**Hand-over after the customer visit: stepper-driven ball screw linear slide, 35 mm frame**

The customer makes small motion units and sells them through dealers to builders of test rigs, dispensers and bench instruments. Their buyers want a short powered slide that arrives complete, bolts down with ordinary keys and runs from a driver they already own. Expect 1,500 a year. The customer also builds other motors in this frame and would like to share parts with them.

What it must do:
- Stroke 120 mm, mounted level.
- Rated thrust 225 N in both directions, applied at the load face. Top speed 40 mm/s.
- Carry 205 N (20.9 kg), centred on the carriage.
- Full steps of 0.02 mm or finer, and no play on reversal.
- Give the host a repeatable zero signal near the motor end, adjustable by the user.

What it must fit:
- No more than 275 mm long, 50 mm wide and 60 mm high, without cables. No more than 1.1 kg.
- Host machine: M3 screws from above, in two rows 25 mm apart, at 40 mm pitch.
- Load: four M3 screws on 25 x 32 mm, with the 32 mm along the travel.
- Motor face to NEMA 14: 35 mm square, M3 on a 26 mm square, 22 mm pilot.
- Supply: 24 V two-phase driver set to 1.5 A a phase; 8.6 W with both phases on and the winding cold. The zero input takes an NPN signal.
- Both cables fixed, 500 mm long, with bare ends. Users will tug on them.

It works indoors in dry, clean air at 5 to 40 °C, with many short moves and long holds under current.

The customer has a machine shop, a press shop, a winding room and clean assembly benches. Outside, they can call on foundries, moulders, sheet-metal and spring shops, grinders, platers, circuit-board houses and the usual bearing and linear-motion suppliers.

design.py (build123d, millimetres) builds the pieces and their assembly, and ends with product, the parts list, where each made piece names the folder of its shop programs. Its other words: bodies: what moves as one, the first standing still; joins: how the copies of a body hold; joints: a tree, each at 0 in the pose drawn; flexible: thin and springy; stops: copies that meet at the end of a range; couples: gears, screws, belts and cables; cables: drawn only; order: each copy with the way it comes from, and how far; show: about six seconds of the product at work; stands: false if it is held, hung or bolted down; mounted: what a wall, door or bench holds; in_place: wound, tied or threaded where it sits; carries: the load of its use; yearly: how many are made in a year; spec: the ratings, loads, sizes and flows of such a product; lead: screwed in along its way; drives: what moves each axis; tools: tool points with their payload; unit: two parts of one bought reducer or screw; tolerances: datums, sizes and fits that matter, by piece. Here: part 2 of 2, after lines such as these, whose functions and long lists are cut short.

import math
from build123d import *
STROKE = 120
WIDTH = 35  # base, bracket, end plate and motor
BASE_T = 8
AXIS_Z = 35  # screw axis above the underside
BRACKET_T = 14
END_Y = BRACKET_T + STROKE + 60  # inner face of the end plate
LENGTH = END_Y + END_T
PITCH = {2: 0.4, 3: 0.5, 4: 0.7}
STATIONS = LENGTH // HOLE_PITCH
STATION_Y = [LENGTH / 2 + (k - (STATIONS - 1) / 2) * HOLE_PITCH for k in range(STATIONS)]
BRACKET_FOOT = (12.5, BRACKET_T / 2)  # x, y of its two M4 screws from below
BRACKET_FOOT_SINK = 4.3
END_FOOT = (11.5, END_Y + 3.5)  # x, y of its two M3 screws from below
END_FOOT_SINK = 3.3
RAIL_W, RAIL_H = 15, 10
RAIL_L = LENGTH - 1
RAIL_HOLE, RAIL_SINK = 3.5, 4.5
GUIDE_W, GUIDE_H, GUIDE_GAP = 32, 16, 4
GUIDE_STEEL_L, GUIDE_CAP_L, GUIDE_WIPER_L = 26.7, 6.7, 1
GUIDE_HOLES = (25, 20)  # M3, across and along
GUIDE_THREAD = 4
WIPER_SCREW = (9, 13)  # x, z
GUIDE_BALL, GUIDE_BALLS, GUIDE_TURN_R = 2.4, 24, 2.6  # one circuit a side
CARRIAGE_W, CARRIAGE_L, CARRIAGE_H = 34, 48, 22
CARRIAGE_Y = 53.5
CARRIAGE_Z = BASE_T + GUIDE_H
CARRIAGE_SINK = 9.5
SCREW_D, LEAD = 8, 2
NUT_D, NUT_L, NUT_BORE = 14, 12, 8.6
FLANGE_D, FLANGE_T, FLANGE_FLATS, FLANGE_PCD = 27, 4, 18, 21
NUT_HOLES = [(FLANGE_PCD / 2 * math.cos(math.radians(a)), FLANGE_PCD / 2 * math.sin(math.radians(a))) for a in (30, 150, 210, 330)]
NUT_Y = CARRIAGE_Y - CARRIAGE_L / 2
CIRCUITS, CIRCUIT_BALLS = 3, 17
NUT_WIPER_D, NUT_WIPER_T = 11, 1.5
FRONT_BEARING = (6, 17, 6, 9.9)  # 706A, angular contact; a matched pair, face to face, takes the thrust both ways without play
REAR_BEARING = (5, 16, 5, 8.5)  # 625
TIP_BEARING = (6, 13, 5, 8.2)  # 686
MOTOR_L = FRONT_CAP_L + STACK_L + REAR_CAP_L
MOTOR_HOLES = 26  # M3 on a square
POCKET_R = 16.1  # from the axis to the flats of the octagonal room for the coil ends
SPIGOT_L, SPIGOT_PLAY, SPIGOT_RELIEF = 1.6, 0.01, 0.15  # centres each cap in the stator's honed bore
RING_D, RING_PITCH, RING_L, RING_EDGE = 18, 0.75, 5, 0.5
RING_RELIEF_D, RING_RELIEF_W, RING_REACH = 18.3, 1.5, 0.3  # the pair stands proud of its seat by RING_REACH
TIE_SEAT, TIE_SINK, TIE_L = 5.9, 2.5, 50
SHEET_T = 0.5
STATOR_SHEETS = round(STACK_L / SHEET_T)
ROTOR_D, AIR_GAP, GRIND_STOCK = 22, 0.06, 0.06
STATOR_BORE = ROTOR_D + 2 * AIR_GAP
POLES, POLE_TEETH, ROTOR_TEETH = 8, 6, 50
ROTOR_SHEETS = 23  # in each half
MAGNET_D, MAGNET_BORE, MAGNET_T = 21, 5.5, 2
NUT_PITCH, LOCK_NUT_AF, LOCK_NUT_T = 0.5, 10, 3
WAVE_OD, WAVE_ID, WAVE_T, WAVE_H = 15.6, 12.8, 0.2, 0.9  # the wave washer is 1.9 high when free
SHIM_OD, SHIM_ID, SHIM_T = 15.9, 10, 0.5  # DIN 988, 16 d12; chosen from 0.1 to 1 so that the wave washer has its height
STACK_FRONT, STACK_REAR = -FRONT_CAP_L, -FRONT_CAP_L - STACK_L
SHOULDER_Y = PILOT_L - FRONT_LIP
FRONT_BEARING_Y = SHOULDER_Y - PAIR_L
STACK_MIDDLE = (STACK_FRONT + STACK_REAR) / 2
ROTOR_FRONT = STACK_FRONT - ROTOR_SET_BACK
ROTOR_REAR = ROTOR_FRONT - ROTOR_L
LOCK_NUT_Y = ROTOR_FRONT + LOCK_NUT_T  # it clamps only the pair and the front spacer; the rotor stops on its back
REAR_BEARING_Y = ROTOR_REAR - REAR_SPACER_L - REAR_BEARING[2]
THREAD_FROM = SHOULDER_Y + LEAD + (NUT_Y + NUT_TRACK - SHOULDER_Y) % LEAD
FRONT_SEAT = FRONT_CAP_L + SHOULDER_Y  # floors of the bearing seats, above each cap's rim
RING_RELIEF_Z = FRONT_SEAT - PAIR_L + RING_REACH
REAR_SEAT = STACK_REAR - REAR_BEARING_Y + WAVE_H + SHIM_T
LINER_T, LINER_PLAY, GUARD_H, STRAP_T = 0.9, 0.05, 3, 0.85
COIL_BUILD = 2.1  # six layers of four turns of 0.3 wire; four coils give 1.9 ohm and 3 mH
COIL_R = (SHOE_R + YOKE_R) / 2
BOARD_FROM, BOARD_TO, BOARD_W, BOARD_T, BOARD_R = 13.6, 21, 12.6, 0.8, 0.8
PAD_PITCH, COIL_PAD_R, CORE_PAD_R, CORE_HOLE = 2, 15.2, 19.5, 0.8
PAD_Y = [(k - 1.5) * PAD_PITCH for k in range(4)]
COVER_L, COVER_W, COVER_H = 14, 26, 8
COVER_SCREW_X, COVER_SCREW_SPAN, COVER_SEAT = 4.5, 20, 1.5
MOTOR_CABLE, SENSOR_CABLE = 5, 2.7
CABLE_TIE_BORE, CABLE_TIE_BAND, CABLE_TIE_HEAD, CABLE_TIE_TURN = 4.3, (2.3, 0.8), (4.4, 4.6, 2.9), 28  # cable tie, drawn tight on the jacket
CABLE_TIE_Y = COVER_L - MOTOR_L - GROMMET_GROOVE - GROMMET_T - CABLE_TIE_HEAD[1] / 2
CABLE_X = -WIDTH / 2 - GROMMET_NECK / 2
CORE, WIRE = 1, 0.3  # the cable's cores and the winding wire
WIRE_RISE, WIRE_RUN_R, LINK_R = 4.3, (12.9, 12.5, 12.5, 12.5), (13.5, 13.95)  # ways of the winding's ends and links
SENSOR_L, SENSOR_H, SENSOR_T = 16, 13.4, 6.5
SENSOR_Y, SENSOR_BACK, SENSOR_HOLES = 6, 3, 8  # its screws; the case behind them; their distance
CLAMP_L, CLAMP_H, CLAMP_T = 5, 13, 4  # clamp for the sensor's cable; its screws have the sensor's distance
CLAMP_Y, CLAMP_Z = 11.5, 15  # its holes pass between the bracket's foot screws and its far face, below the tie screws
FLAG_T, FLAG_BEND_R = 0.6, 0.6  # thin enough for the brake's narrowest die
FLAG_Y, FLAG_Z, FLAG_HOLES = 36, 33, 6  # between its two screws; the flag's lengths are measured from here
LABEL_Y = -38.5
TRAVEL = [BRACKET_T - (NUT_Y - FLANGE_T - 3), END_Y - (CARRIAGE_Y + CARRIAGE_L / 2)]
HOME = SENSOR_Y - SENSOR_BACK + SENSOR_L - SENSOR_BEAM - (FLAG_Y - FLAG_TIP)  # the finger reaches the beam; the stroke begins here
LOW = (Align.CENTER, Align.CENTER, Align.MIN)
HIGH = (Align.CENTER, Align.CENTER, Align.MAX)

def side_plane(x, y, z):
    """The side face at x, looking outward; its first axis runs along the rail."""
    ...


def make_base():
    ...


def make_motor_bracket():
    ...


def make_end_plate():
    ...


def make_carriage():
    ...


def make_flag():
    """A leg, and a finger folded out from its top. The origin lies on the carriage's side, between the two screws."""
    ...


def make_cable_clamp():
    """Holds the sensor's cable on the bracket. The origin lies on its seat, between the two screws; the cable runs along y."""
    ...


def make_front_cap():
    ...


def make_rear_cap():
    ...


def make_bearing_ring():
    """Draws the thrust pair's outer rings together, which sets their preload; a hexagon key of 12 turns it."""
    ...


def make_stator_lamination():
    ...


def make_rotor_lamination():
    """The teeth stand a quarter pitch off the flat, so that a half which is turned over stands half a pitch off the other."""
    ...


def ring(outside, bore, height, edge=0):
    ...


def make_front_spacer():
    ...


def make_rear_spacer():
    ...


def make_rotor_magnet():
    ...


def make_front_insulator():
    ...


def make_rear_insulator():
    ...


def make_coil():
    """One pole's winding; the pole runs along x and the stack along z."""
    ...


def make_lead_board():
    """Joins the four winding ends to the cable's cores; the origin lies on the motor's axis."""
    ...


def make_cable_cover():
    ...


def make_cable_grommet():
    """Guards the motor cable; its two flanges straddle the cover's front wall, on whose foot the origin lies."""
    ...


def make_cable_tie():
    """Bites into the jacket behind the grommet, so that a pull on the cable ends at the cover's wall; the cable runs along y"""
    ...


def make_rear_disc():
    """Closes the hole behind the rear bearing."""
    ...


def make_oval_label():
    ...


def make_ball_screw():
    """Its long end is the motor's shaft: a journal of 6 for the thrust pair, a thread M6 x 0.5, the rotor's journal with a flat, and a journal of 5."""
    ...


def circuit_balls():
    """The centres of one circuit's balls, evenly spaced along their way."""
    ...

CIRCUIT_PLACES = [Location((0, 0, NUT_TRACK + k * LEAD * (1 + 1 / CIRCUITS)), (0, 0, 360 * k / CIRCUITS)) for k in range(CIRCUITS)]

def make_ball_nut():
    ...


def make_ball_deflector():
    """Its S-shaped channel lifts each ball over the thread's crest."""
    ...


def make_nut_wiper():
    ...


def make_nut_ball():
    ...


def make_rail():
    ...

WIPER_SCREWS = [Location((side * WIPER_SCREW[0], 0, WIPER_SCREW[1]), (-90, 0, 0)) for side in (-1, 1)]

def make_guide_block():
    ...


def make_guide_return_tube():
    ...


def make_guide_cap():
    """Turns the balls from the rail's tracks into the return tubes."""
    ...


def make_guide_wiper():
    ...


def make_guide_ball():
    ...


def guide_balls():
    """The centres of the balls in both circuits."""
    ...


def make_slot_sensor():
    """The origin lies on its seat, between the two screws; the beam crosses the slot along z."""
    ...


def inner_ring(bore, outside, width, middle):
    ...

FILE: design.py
def outer_ring(bore, outside, width, middle):
    """One solid with its balls and both shields, which lie below the ring's faces"""
    with BuildPart(mode=Mode.PRIVATE) as body:
        Cylinder(outside / 2, width, align=LOW)
        chamfer(body.edges().filter_by(GeomType.CIRCLE), 0.2)
        Hole(middle / 2 + 0.05)
        with Locations((0, 0, 0), (0, 0, width)):
            Cylinder(outside / 2 - 0.9, 0.6, mode=Mode.SUBTRACT)
        with Locations((0, 0, 0.3), (0, 0, width - 0.3)):  # seam of each shield's rolled rim
            Torus(outside / 2 - 1.4, 0.15, mode=Mode.SUBTRACT)
    return body.part


def make_wave_washer():
    def wave(radius):
        rise = (WAVE_H - WAVE_T) / 2
        turns = [math.radians(a) for a in range(0, 360, 10)]
        return Edge.make_spline([(radius * math.cos(a), radius * math.sin(a), rise + rise * math.cos(3 * a)) for a in turns], periodic=True)

    with BuildPart() as washer:
        extrude(Face.make_surface_from_curves(wave(WAVE_ID / 2), wave(WAVE_OD / 2)), amount=WAVE_T, dir=(0, 0, 1))
    return washer.part


def make_shim():
    return ring(SHIM_OD, SHIM_ID, SHIM_T)


def make_lock_nut():
    with BuildPart() as nut:
        Cylinder(LOCK_NUT_AF / 2 + 0.75, LOCK_NUT_T, align=LOW)
        chamfer(nut.edges().filter_by(GeomType.CIRCLE), 0.6)
        with BuildSketch():
            RegularPolygon(LOCK_NUT_AF / 2, 6, major_radius=False)
        extrude(amount=LOCK_NUT_T, mode=Mode.INTERSECT)
        Hole(FRONT_BEARING[0] / 2)
    return nut.part


def make_cap_screw(size, length):
    """ISO 4762."""
    head, key = {3: (5.5, 2.5), 4: (7, 3)}[size]
    with BuildPart() as screw:
        Cylinder(head / 2, size, align=LOW)
        chamfer(screw.edges().group_by(Axis.Z)[-1], size / 12)
        Cylinder(size / 2, length, align=HIGH)
        chamfer(screw.edges().group_by(Axis.Z)[0], 0.12 * size)
        with BuildSketch(Plane.XY.offset(size)):
            RegularPolygon(key / 2, 6, major_radius=False)
        extrude(amount=-0.55 * size, mode=Mode.SUBTRACT)
    return screw.part


def make_pan_screw(size, length):
    """ISO 7045, with a cross recess."""
    head, high = {2: (4, 1.6), 3: (5.6, 2.4)}[size]
    with BuildPart() as screw:
        Cylinder(head / 2, high, align=LOW)
        fillet(screw.edges().group_by(Axis.Z)[-1], 0.55 * high)
        Cylinder(size / 2, length, align=HIGH)
        chamfer(screw.edges().group_by(Axis.Z)[0], 0.12 * size)
        for plane in (Plane.XZ, Plane.YZ):
            with BuildSketch(plane):
                Polygon((-0.15 * size, 0.35 * high), (0.15 * size, 0.35 * high), (0.55 * size, high), (-0.55 * size, high), align=None)
            extrude(amount=0.12 * size, both=True, mode=Mode.SUBTRACT)
    return screw.part


# ---------------------------------------------------------------- Assembly


def on_axis(y):
    """On the screw's axis at y, with +z toward the end plate."""
    return Location((0, y, AXIS_Z), (-90, 0, 0))


def backward(y):
    """On the screw's axis at y, with +z toward the motor's rear."""
    return Location((0, y, AXIS_Z), (90, 0, 0))


def beside(x, y, z):
    """On the cable side, with +z pointing outward and +x along the rail."""
    return Location(side_plane(x, y, z))


GUIDE = Location((0, CARRIAGE_Y, BASE_T))
GUIDE_ENDS = [GUIDE * Rot(0, 0, turn) for turn in (0, 180)]
GUIDE_SCREWS = GridLocations(*GUIDE_HOLES, 2, 2).local_locations
MOTOR_CORNERS = GridLocations(MOTOR_HOLES, MOTOR_HOLES, 2, 2).local_locations
ROTOR_MIDDLE = (ROTOR_FRONT + ROTOR_REAR) / 2
PAIR = [backward(SHOULDER_Y), on_axis(FRONT_BEARING_Y)]

if __name__ == "__main__":
    stator_sheet, rotor_sheet, coil = make_stator_lamination(), make_rotor_lamination(), make_coil()
    guide_cap, guide_wiper, guide_tube, guide_ball = make_guide_cap(), make_guide_wiper(), make_guide_return_tube(), make_guide_ball()
    deflector, nut_wiper, nut_ball = make_ball_deflector(), make_nut_wiper(), make_nut_ball()
    thrust_outer, thrust_inner = outer_ring(*FRONT_BEARING), inner_ring(*FRONT_BEARING)
    m3x10, m3x16, m4x10 = make_cap_screw(3, 10), make_cap_screw(3, 16), make_cap_screw(4, 10)
    m2x4, m2x8, m2x10, tie_screw = make_pan_screw(2, 4), make_pan_screw(2, 8), make_pan_screw(2, 10), make_pan_screw(3, TIE_L)
    assembly = Compound(children=[
        Location() * make_base(),  # Base-1
        Pos(0, 0, BASE_T) * make_motor_bracket(),  # Motor bracket-1
        Pos(0, END_Y, BASE_T) * make_end_plate(),  # End plate-1
        Pos(0, CARRIAGE_Y, CARRIAGE_Z) * make_carriage(),  # Carriage-1
        Pos(-CARRIAGE_W / 2, FLAG_Y, FLAG_Z) * make_flag(),  # Flag-1
        Pos(-WIDTH / 2, SENSOR_Y, AXIS_Z) * make_slot_sensor(),  # Slot sensor-1
        Pos(-WIDTH / 2, CLAMP_Y, CLAMP_Z) * make_cable_clamp(),  # Cable clamp-1
        Pos(0, LENGTH / 2, BASE_T) * make_rail(),  # Rail-1
        GUIDE * make_guide_block(),  # Guide block-1
        *[end * guide_tube for end in GUIDE_ENDS],  # Guide return tube
        *[end * Pos(0, GUIDE_STEEL_L / 2) * guide_cap for end in GUIDE_ENDS],  # Guide cap
        *[end * Pos(0, GUIDE_STEEL_L / 2 + GUIDE_CAP_L) * guide_wiper for end in GUIDE_ENDS],  # Guide wiper
        *[end * Pos(0, GUIDE_STEEL_L / 2 + GUIDE_CAP_L + GUIDE_WIPER_L) * at * m2x10 for end in GUIDE_ENDS for at in WIPER_SCREWS],  # Guide wiper screw
        *[GUIDE * Pos(at) * guide_ball for at in guide_balls()],  # Guide ball
        on_axis(0) * make_ball_screw(),  # Ball screw-1
        on_axis(NUT_Y) * make_ball_nut(),  # Ball nut-1
        *[on_axis(NUT_Y) * circuit * deflector for circuit in CIRCUIT_PLACES],  # Ball deflector
        *[on_axis(NUT_Y + z) * nut_wiper for z in (-FLANGE_T, NUT_L - NUT_WIPER_T)],  # Nut wiper
        *[on_axis(NUT_Y) * circuit * Pos(at) * nut_ball for circuit in CIRCUIT_PLACES for at in circuit_balls()],  # Nut ball
        on_axis(END_Y) * outer_ring(*TIP_BEARING),  # Tip bearing outer ring-1
        on_axis(END_Y) * inner_ring(*TIP_BEARING),  # Tip bearing inner ring-1
        on_axis(STACK_FRONT) * make_front_cap(),  # Front cap-1
        *[at * thrust_outer for at in PAIR],  # Front bearing outer ring
        *[at * thrust_inner for at in PAIR],  # Front bearing inner ring
        on_axis(FRONT_BEARING_Y) * make_bearing_ring(),  # Bearing ring-1
        on_axis(LOCK_NUT_Y) * make_front_spacer(),  # Front spacer-1
        backward(LOCK_NUT_Y) * make_lock_nut(),  # Lock nut-1
        *[on_axis(ROTOR_FRONT - (k + 1) * SHEET_T) * rotor_sheet for k in range(ROTOR_SHEETS)],  # Rotor lamination
        on_axis(ROTOR_MIDDLE - MAGNET_T / 2) * make_rotor_magnet(),  # Rotor magnet-1
        *[backward(ROTOR_MIDDLE - MAGNET_T / 2 - k * SHEET_T) * rotor_sheet for k in range(ROTOR_SHEETS)],  # Rotor lamination
        backward(ROTOR_REAR) * make_rear_spacer(),  # Rear spacer-1
        on_axis(REAR_BEARING_Y) * outer_ring(*REAR_BEARING),  # Rear bearing outer ring-1
        on_axis(REAR_BEARING_Y) * inner_ring(*REAR_BEARING),  # Rear bearing inner ring-1
        backward(REAR_BEARING_Y) * make_wave_washer(),  # Wave washer-1
        backward(REAR_BEARING_Y - WAVE_H) * make_shim(),  # Shim-1
        *[backward(STACK_FRONT - k * SHEET_T) * stator_sheet for k in range(STATOR_SHEETS)],  # Stator lamination
        on_axis(STACK_FRONT) * make_front_insulator(),  # Front insulator-1
        backward(STACK_REAR) * make_rear_insulator(),  # Rear insulator-1
        *[backward(STACK_MIDDLE) * pole * coil for pole in PolarLocations(COIL_R, POLES).local_locations],  # Coil
        backward(STACK_REAR - GUARD_H) * make_lead_board(),  # Lead board-1
        backward(STACK_REAR) * make_rear_cap(),  # Rear cap-1
        beside(-WIDTH / 2, -MOTOR_L, AXIS_Z) * make_cable_cover(),  # Cable cover-1
        beside(-WIDTH / 2, COVER_L - MOTOR_L, AXIS_Z) * make_cable_grommet(),  # Cable grommet-1
        Location((CABLE_X, CABLE_TIE_Y, AXIS_Z), (0, -CABLE_TIE_TURN, 0)) * make_cable_tie(),  # Cable tie-1
        backward(-MOTOR_L) * make_rear_disc(),  # Rear disc-1
        Pos(0, LABEL_Y, AXIS_Z + WIDTH / 2) * make_oval_label(),  # Oval label-1
        *[backward(TIE_SINK - MOTOR_L) * corner * tie_screw for corner in MOTOR_CORNERS],  # Tie screw
        *[Pos(0, y, BASE_T + RAIL_H - RAIL_SINK) * m3x10 for y in STATION_Y],  # Rail screw
        *[Location((side * BRACKET_FOOT[0], BRACKET_FOOT[1], BRACKET_FOOT_SINK), (180, 0, 0)) * m4x10 for side in (-1, 1)],  # Bracket screw
        *[Location((side * END_FOOT[0], END_FOOT[1], END_FOOT_SINK), (180, 0, 0)) * m3x10 for side in (-1, 1)],  # End plate screw
        *[Pos(0, CARRIAGE_Y, CARRIAGE_Z + CARRIAGE_H - CARRIAGE_SINK) * at * m3x16 for at in GUIDE_SCREWS],  # Carriage screw
        *[backward(NUT_Y - FLANGE_T) * Pos(at) * m3x10 for at in NUT_HOLES],  # Nut screw
        *[beside(-CARRIAGE_W / 2 - FLAG_T, FLAG_Y + side * FLAG_HOLES / 2, FLAG_Z) * m2x4 for side in (-1, 1)],  # Flag screw
        *[beside(-WIDTH / 2 - SENSOR_T, SENSOR_Y, AXIS_Z + side * SENSOR_HOLES / 2) * m2x10 for side in (-1, 1)],  # Sensor screw
        *[beside(-WIDTH / 2 - CLAMP_T, CLAMP_Y, CLAMP_Z + side * SENSOR_HOLES / 2) * m2x8 for side in (-1, 1)],  # Clamp screw
        *[beside(-WIDTH / 2 - COVER_SEAT, COVER_SCREW_X - MOTOR_L, AXIS_Z + side * COVER_SCREW_SPAN / 2) * m2x4 for side in (-1, 1)],  # Cover screw
    ])


def copies(name, count):
    return [f"{name}-{k + 1}" for k in range(count)]


def thread(d, pitch, start, end, male=False):
    return {"male": male, "d": d, "pitch": pitch, "from": list(start), "to": list(end)}


def put(names, way, travel):
    return {"put": [names] if isinstance(names, str) else names, "from": way, "travel": travel}


def cap_tolerances(bearing, floor):
    """A cap's spigot and bearing seat, which centre the rotor in its air gap."""
    rim, tie_hole = [(POCKET_R + WIDTH / 2) / 2, 0, 0], [MOTOR_HOLES / 2, MOTOR_HOLES / 2, SPIGOT_L]
    seat, spigot = [bearing[1] / 2, 0, floor - bearing[2] / 2], [(STATOR_BORE - SPIGOT_PLAY) / 2, 0, -SPIGOT_L / 2]
    return {"datums": [rim, seat, tie_hole], "features": [{"at": seat, "size": "H6"}, {"at": spigot, "size": "h6", "position": 0.02}]}


def cable(d, finish, *points):
    """A cable on the frame through these points, each with its direction."""
    return {"d": d, "finish": finish, "through": [["frame", list(at), list(way)] for at, way in points]}


def over_coils(angle, radius, turn):
    """A point of a wire that runs round above the coil ends, and its direction."""
    c, s = math.cos(math.radians(angle)), math.sin(math.radians(angle))
    return (radius * c, STACK_REAR - WIRE_RISE, AXIS_Z + radius * s), (-turn * s, 0, turn * c)


def on_coil(angle, radius, way):
    """Where a wire leaves (way 1) or enters (way -1) a coil's end."""
    (x, _, z), _ = over_coils(angle, radius, 1)
    return (x, STACK_REAR - STRAP_T - COIL_BUILD, z), (0, -way, 0)


def link(start, end, radius):
    """The wire from one coil of a phase to the next."""
    turn = 1 if end > start else -1
    run = [over_coils(start + (end - start) * k / 4, radius, turn) for k in (1, 2, 3)]
    return cable(WIRE, "copper", on_coil(start + 4 * turn, radius, 1), *run, on_coil(end - 4 * turn, radius, -1))


def winding_end(angle, radius, pad):
    """The wire from a phase's first or last coil to its pad on the lead board."""
    turn = 1 if angle < 180 else -1
    run = [over_coils(a, radius, turn) for a in range(angle + 18 * turn, 180 - 20 * turn, 25 * turn)]
    return cable(WIRE, "copper", on_coil(angle, LINK_R[0], 1), *run, ((-COIL_PAD_R, STACK_REAR - GUARD_H - BOARD_T - WIRE / 2, AXIS_Z + pad), SIDE))


def core(finish, pad, across):
    """One core of the motor cable, from the jacket's end to its hole in the lead board."""
    return cable(CORE, finish, ((CABLE_X + across, JACKET_END, AXIS_Z + math.copysign(CORE / 2 + 0.1 + (abs(pad) > PAD_PITCH) * 0.6, pad)), REAR),
                 ((-CORE_PAD_R, STACK_REAR - GUARD_H, AXIS_Z + pad), REAR))


UP, DOWN, FAR, REAR, SIDE, INWARD = [0, 0, 1], [0, 0, -1], [0, 1, 0], [0, -1, 0], [-1, 0, 0], [1, 0, 0]
GUIDE_UNIT = f"profile rail and carriage miniature 15, standard, {RAIL_L} long, 4.61 kN"
SCREW_UNIT = f"ball screw and nut 8 x 2, thread {END_Y - THREAD_FROM:g} long, nut with oversize balls and no play, ends machined to order, 1.3 kN"
PAIR_UNIT = "angular contact ball bearing 706A, 6 x 17 x 6, sealed, of a matched pair DF with 50 N of preload, thrust to 1 kN"
GUIDE_PARTS = ["Guide block-1", *copies("Guide return tube", 2), *copies("Guide cap", 2), *copies("Guide wiper", 2), *copies("Guide wiper screw", 4),
               *copies("Guide ball", 2 * GUIDE_BALLS)]
NUT_PARTS = ["Ball nut-1", *copies("Ball deflector", CIRCUITS), *copies("Nut wiper", 2), *copies("Nut ball", CIRCUITS * CIRCUIT_BALLS)]
GUIDE_THREADS = [
    *[thread(3, PITCH[3], (at.position.X, at.position.Y, GUIDE_H), (at.position.X, at.position.Y, GUIDE_H - GUIDE_THREAD)) for at in GUIDE_SCREWS],
    *[thread(2, PITCH[2], (side * WIPER_SCREW[0], end * GUIDE_STEEL_L / 2, WIPER_SCREW[1]), (side * WIPER_SCREW[0], end * (GUIDE_STEEL_L / 2 - 3), WIPER_SCREW[1]))
      for side in (-1, 1) for end in (-1, 1)],
]
STATOR = copies("Stator lamination", STATOR_SHEETS)
ROTOR = copies("Rotor lamination", 2 * ROTOR_SHEETS)
ROTOR.insert(ROTOR_SHEETS, "Rotor magnet-1")
JACKET_END = CABLE_TIE_Y - CABLE_TIE_BAND[0] / 2 - 0.5

product = {
    "name": "Stepper ball screw stage, 35 mm frame, 120 mm stroke",
    "yearly": 1500,
    "pieces": {
        "Base": {"folder": "base", "material": "aluminium 6061-T6", "finish": "black anodised"},
        "Motor bracket": {"folder": "motor_bracket", "material": "aluminium 6061-T6", "finish": "black anodised"},
        "End plate": {"folder": "end_plate", "material": "aluminium 6061-T6", "finish": "black anodised"},
        "Carriage": {"folder": "carriage", "material": "aluminium 6061-T6", "finish": "black anodised"},
        "Flag": {"folder": "flag", "material": "steel DC01", "finish": "blackened steel"},
        "Cable clamp": {"folder": "cable_clamp", "material": "aluminium 6061-T6", "finish": "black anodised"},
        "Front cap": {"folder": "front_cap", "material": "aluminium A380", "finish": "black paint",
                      "threads": [thread(RING_D, RING_PITCH, (0, 0, -SPIGOT_L), (0, 0, RING_RELIEF_Z - RING_RELIEF_W))]},
        "Rear cap": {"folder": "rear_cap", "material": "aluminium A380", "finish": "black paint"},
        "Bearing ring": {"folder": "bearing_ring", "material": "free-cutting steel 11SMnPb30", "finish": "blackened steel",
                         "threads": [thread(RING_D, RING_PITCH, (0, 0, 0), (0, 0, -RING_L), male=True)]},
        "Stator lamination": {"folder": "stator_lamination", "material": "electrical steel M400-50A", "finish": "blackened steel"},
        "Rotor lamination": {"folder": "rotor_lamination", "material": "electrical steel M400-50A", "finish": "grey steel"},
        "Front spacer": {"folder": "front_spacer", "material": "brass C360", "finish": "brass"},
        "Rear spacer": {"folder": "rear_spacer", "material": "brass C360", "finish": "brass"},
        "Front insulator": {"folder": "front_insulator", "material": "PA6-GF30", "finish": "white plastic"},
        "Rear insulator": {"folder": "rear_insulator", "material": "PA6-GF30", "finish": "white plastic"},
        "Lead board": {"folder": "lead_board", "material": "FR4", "finish": "green plastic"},
        "Cable cover": {"folder": "cable_cover", "material": "PA6", "finish": "black plastic"},
        "Rear disc": {"folder": "rear_disc", "material": "PET", "finish": "#e4e8f6 plastic"},
        "Oval label": {"folder": "oval_label", "material": "PET", "finish": "#f2f4fa plastic"},
        # Only the wire is bought. It is needle-wound on the lined pole and varnished, and each coil is drawn as one solid
        "Coil": {"bought": "stepper motor stator winding, enamelled copper wire 0.3, 24 turns, 1.5 A", "material": "copper", "finish": "copper", "grams": 1.2},
        "Rotor magnet": {"bought": f"ring magnet {MAGNET_D} x {MAGNET_BORE} x {MAGNET_T}, oriented along, unmagnetised, neodymium N42SH", "material": "neodymium",
                         "finish": "nickel", "grams": 4.8},
        "Rail": {"bought": GUIDE_UNIT, "material": "bearing steel", "finish": "ground steel", "grams": 214},
        "Guide block": {"bought": GUIDE_UNIT, "material": "bearing steel", "finish": "ground steel", "grams": 43, "threads": GUIDE_THREADS},
        "Guide return tube": {"bought": GUIDE_UNIT, "material": "acetal (POM)", "finish": "black plastic", "grams": 0.8},
        "Guide cap": {"bought": GUIDE_UNIT, "material": "acetal (POM)", "finish": "black plastic", "grams": 2.4},
        "Guide wiper": {"bought": GUIDE_UNIT, "material": "rubber NBR", "finish": "black rubber", "grams": 0.8},
        "Guide wiper screw": {"bought": GUIDE_UNIT, "material": "steel", "finish": "blackened steel", "grams": 0.35,
                              "threads": [thread(2, PITCH[2], (0, 0, 0), (0, 0, -10), male=True)]},
        "Guide ball": {"bought": GUIDE_UNIT, "material": "bearing steel", "finish": "bright steel", "grams": 0.057},
        "Ball screw": {"bought": SCREW_UNIT, "material": "bearing steel", "finish": "bright steel", "grams": 77,
                       "threads": [thread(FRONT_BEARING[0], NUT_PITCH, (0, 0, ROTOR_FRONT), (0, 0, LOCK_NUT_Y + 1.5), male=True)]},
        "Ball nut": {"bought": SCREW_UNIT, "material": "bearing steel", "finish": "grey steel", "grams": 17},
        "Ball deflector": {"bought": SCREW_UNIT, "material": "acetal (POM)", "finish": "black plastic", "grams": 0.06},
        "Nut wiper": {"bought": SCREW_UNIT, "material": "acetal (POM)", "finish": "black plastic", "grams": 0.09},
        "Nut ball": {"bought": SCREW_UNIT, "material": "bearing steel", "finish": "bright steel", "grams": 0.007},
        "Slot sensor": {"bought": "slotted optical sensor, NPN, 5 to 24 V 15 mA, with cable", "material": "PBT-GF30", "finish": "black plastic", "grams": 3},
        "Cable grommet": {"bought": "slide-in strain relief grommet for a cable of 5, rubber", "material": "rubber NBR", "finish": "black rubber", "grams": 0.11},
        "Cable tie": {"bought": "cable tie 2.3 x 80, heat-stabilised nylon, 80 N", "material": "pa66", "finish": "natural white nylon", "grams": 0.1, "flexible": True},
        "Tip bearing outer ring": {"bought": "BEARING 686"},
        "Tip bearing inner ring": {"bought": "BEARING 686"},
        "Front bearing outer ring": {"bought": PAIR_UNIT, "material": "bearing steel", "finish": "bright steel", "grams": 4.2},
        "Front bearing inner ring": {"bought": PAIR_UNIT, "material": "bearing steel", "finish": "bright steel", "grams": 1.8},
        "Rear bearing outer ring": {"bought": "BEARING 625"},
        "Rear bearing inner ring": {"bought": "BEARING 625"},
        "Lock nut": {"bought": "ISO4035 M6x0.5"},
        "Wave washer": {"bought": "wave spring washer for bearing 625, 15.6 x 12.8 x 0.2, 20 N", "material": "spring steel", "finish": "bright steel",
                        "grams": 0.098, "flexible": True},
        "Shim": {"bought": "shim ring 10 x 16 x 0.5, steel, DIN 988", "material": "steel strip, cold rolled", "finish": "steel", "grams": 0.481},
        "Tie screw": {"bought": f"long pan head screw M3 x {TIE_L}, cross recess, DIN 7985", "material": "steel", "finish": "blackened steel", "grams": 3.1,
                      "threads": [thread(3, PITCH[3], (0, 0, 25 - TIE_L), (0, 0, -TIE_L), male=True)]},
        "Rail screw": {"bought": "ISO4762 M3x10"},
        "Bracket screw": {"bought": "ISO4762 M4x10"},
        "End plate screw": {"bought": "ISO4762 M3x10"},
        "Carriage screw": {"bought": "ISO4762 M3x16", "finish": "blackened steel"},
        "Nut screw": {"bought": "ISO4762 M3x10", "finish": "stainless steel"},
        "Flag screw": {"bought": "ISO7045 M2x4", "finish": "blackened steel"},
        "Sensor screw": {"bought": "ISO7045 M2x10", "finish": "blackened steel"},
        "Clamp screw": {"bought": "ISO7045 M2x8", "finish": "blackened steel"},
        "Cover screw": {"bought": "ISO7045 M2x4", "finish": "blackened steel"},
    },
    "bodies": {
        "frame": ["Base-1"],
        "carriage": ["Carriage-1", "Flag-1", *GUIDE_PARTS, *NUT_PARTS, *copies("Carriage screw", 4), *copies("Nut screw", 4), *copies("Flag screw", 2)],
        "screw": ["Ball screw-1", *ROTOR, "Front spacer-1", "Rear spacer-1", "Lock nut-1",
                  *copies("Front bearing inner ring", 2), "Rear bearing inner ring-1", "Tip bearing inner ring-1"],
    },
    "joins": [
        ["Tip bearing inner ring-1", "Ball screw-1", "press"],
        ["Rear bearing inner ring-1", "Ball screw-1", "press"],
        *[[a, b, "glue"] for stack in (STATOR, ROTOR) for a, b in zip(stack, stack[1:])],  # bonded stacks
        *[[sheet, "Ball screw-1", "glue"] for sheet in ROTOR[:-2] if sheet != "Rotor magnet-1"],  # retaining compound, along the rotor's journal
        *[[coil, insulator, "tie"] for coil in copies("Coil", POLES) for insulator in ("Front insulator-1", "Rear insulator-1")],
        ["Lock nut-1", "Ball screw-1", "glue"],  # thread lock, at 2 N m
        ["Bearing ring-1", "Front cap-1", "glue"],  # thread lock; the screws of carriage, nut and flag take a wicking grade once they are tight
        ["Lead board-1", "Rear insulator-1", "glue"],
        ["Rear disc-1", "Rear cap-1", "glue"],
        ["Oval label-1", "Rear cap-1", "glue"],  # it sticks on the last laminations too
    ],
    "joints": [
        {"name": "travel", "type": "slide", "on": "frame", "moves": "carriage", "at": [0, CARRIAGE_Y, CARRIAGE_Z], "axis": FAR, "range": TRAVEL},
        {"name": "spindle", "type": "hinge", "on": "frame", "moves": "screw", "at": [0, 0, AXIS_Z], "axis": FAR},
    ],
    "stops": [
        {"joint": "travel", "at": TRAVEL[0], "between": ["Nut screw-1", "Motor bracket-1"]},
        {"joint": "travel", "at": TRAVEL[1], "between": ["Carriage-1", "End plate-1"]},
    ],
    "couples": [{"follows": "spindle", "drive": "travel", "ratio": -360 / LEAD, "between": ["Ball screw-1", "Ball nut-1"], "unit": True}],
    # The motor holds 0.2 N m, and pulls out at 0.14 at a crawl, 0.12 at 600 rpm and 0.08 at 1200; through a lead of 2 at 90 % that is 565, 395, 340 and 225 N.
    # With half as much again in reserve, the rated 225 N holds up to 20 mm/s, and 150 N at the top speed. The thrust pair bears 1 kN.
    # The screw runs back under load, so an upright load sinks when the current is cut.
    "drives": [{"joint": "travel", "by": ["Coil-1", "Rotor magnet-1"], "rated": 225, "peak": 395, "speed": 40}],
    "tools": [{"on": "Carriage-1", "at": [0, CARRIAGE_Y, CARRIAGE_Z + CARRIAGE_H], "payload_kg": 20.9}],

    # Phases A and B: the host's 24 V chopper driver, 1.5 A each into 1.9 ohm, by the four-core cable (A+ red, A- red and white,
    # B+ green, B- green and white; 26 AWG) to the lead board, and from there through four coils in series, wound left and right in turn.
    # Sensor: 5 to 24 V, 15 mA from the host, by its own cable (brown plus, blue ground, black NPN output to the zero input).
    # There is no brake, encoder or far switch; the host has the far limit, the fuse and the guard, and its emergency stop cuts the driver's supply.
    # Both cables are 500 long and end in bare leads. Only their first stretch is drawn, and the striped cores in one pale colour
    "cables": [
        cable(MOTOR_CABLE, "black rubber", ((CABLE_X, JACKET_END, AXIS_Z), FAR), ((CABLE_X, -29.5, AXIS_Z), FAR),
              ((-33.5, -13.3, AXIS_Z), (-0.97, 0.24, 0)), ((-77, -3, AXIS_Z), (-0.97, 0.24, 0))),
        cable(SENSOR_CABLE, "black rubber", ((-WIDTH / 2 - SENSOR_T / 2, SENSOR_Y - SENSOR_BACK, AXIS_Z), REAR),
              ((-20.3, -4.1, 32.1), (0, -0.71, -0.71)), ((-19.8, -7, 25), DOWN), ((-19.3, -4.1, 17.9), (0, 0.71, -0.71)),  # a slack loop
              ((-WIDTH / 2 - SENSOR_CABLE / 2, 3, CLAMP_Z), FAR), ((-WIDTH / 2 - SENSOR_CABLE / 2, CLAMP_Y + CLAMP_L / 2, CLAMP_Z), FAR),  # through the clamp
              ((-21.8, 21.1, 14.5), (-0.7, 0.7, -0.12)), ((-28.9, 24, 13), (-0.97, 0, -0.25)), ((-52, 24, 6.3), (-0.96, 0, -0.27))),
        *[core(finish, pad, across) for finish, pad, across in zip(("red plastic", "green plastic", "pink plastic", "light green plastic"), PAD_Y, (0.8, -0.6, -0.6, 0.8))],
        *[link(start, start - 90, LINK_R[0]) for start in (180, 90, 0)],  # phase A
        *[link(start, start - 90, LINK_R[1]) for start in (135, 45, -45)],  # phase B
        *[winding_end(angle, radius, pad) for angle, radius, pad in zip((270, 225, 180, 135), WIRE_RUN_R, PAD_Y)],
    ],
    "order": [
        put("Base-1", UP, 10),
        put("Rail-1", UP, 20),  # held against a straight edge that lies on the base's side
        put(copies("Rail screw", STATIONS), UP, 20),
        put(GUIDE_PARTS, FAR, LENGTH),
        {"group": "drive", "steps": [
            # the motor is built on its bracket and tested there, away from the stage
            put("Motor bracket-1", UP, 20),
            {"group": "front end", "steps": [
                put("Front cap-1", REAR, 10),
                *[put([f"Front bearing outer ring-{k}", f"Front bearing inner ring-{k}"], REAR, 25) for k in (1, 2)],
                put("Bearing ring-1", REAR, 15),
            ]},
            put("@front end", REAR, 20),
            put("Ball screw-1", FAR, MOTOR_L + BRACKET_T + 5),
            put("Front spacer-1", REAR, MOTOR_L),
            put("Lock nut-1", REAR, MOTOR_L),  # against a key in the screw's tip
            {"group": "rotor", "steps": [put(name, REAR, 5) for name in ROTOR]},
            put("@rotor", REAR, MOTOR_L),
            put("Rear spacer-1", REAR, 15),
            put(["Rear bearing outer ring-1", "Rear bearing inner ring-1"], REAR, 15),
            {"group": "stator", "steps": [
                *[put(name, REAR, 5) for name in STATOR],
                put("Front insulator-1", FAR, 20),
                put("Rear insulator-1", REAR, 20),
                {"put": copies("Coil", POLES), "in_place": "wound"},
                put("Lead board-1", REAR, 5),
            ]},
            put("@stator", REAR, MOTOR_L),  # on a guide sleeve of film; the rotor is not yet magnetised, and doesn't pull
            # grease keeps shim and wave washer in the seat
            {"group": "rear end", "steps": [put("Rear cap-1", FAR, 10), put("Shim-1", FAR, 10), put("Wave washer-1", FAR, 10)]},
            put("@rear end", REAR, 15),
            put(copies("Tie screw", 4), REAR, TIE_L + 5),
            {"group": "cable outlet", "steps": [put("Cable cover-1", SIDE, 5), put("Cable grommet-1", INWARD, 10), put("Cable tie-1", INWARD, 10)]},
            put("@cable outlet", SIDE, 15),
            put(copies("Cover screw", 2), SIDE, 15),
            # the closed motor is magnetised in a coil, run, and tried at 500 V. The nut's screws are left slack, so that it floats
            {"group": "carriage", "steps": [put(NUT_PARTS, FAR, 10), put("Carriage-1", FAR, 20), put(copies("Nut screw", 4), REAR, 15)]},
            {**put("@carriage", FAR, END_Y - BRACKET_T), "lead": LEAD, "at": [0, 0, AXIS_Z]},  # from its sleeve, by turning the screw
            put(["Tip bearing outer ring-1", "Tip bearing inner ring-1"], FAR, 10),
            put("End plate-1", FAR, 15),
        ]},
        put("@drive", UP, 30),  # both notches come down on the rail, and are held against its +x flank while the screws are tightened
        put(copies("End plate screw", 2), DOWN, 20),
        put(copies("Bracket screw", 2), DOWN, 20),
        put(copies("Carriage screw", 4), UP, 30),  # with the carriage's shoulder pressed against the guide block
        # last, the carriage is run over its stroke and back to a key's length from the bracket, and the nut's screws are tightened there
        put("Flag-1", SIDE, 15),
        put(copies("Flag screw", 2), SIDE, 15),
        put("Slot sensor-1", SIDE, 15),
        put(copies("Sensor screw", 2), SIDE, 15),
        put("Cable clamp-1", SIDE, 15),  # over the sensor's cable
        put(copies("Clamp screw", 2), SIDE, 15),
        put("Rear disc-1", REAR, 5),
        put("Oval label-1", UP, 5),
    ],
    "show": [
        {"move": {"travel": HOME}, "seconds": 0.5},
        {"move": {"travel": HOME + STROKE}, "seconds": 3, "steady": True},
        {"move": {"travel": HOME + STROKE / 2}, "seconds": 1.5, "steady": True},
        {"move": {"travel": 0}, "seconds": 1.4, "steady": True},
    ],
    "tolerances": {
        "Front cap": cap_tolerances(FRONT_BEARING, FRONT_SEAT),
        "Rear cap": cap_tolerances(REAR_BEARING, REAR_SEAT),
        "Stator lamination": {"features": [{"at": [0, 0, SHEET_T / 2], "d": STATOR_BORE, "size": "H5"}]},
        "Rotor lamination": {"features": [{"at": [0, 0, SHEET_T / 2], "d": ROTOR_D, "size": "h5"}]},
    },
    "carries": [{"on": ["Carriage-1"], "newtons": 205}],
    "stands": False,
    "mounted": ["Base-1"],
    "spec": {
        "size": [248, 43, 52.5], "grams": 930, "volts": 24, "watts": 8.6,
        "mates": [["Carriage-1", "M3"]],
        "work": [{"drive": "spindle", "by": "motor", "out": "travel", "travel": STROKE, "newtons": 225, "rated": 140}],  # N mm, at a crawl
        "loads": [{"on": "Carriage-1", "newtons": 225, "way": REAR}],
    },
}
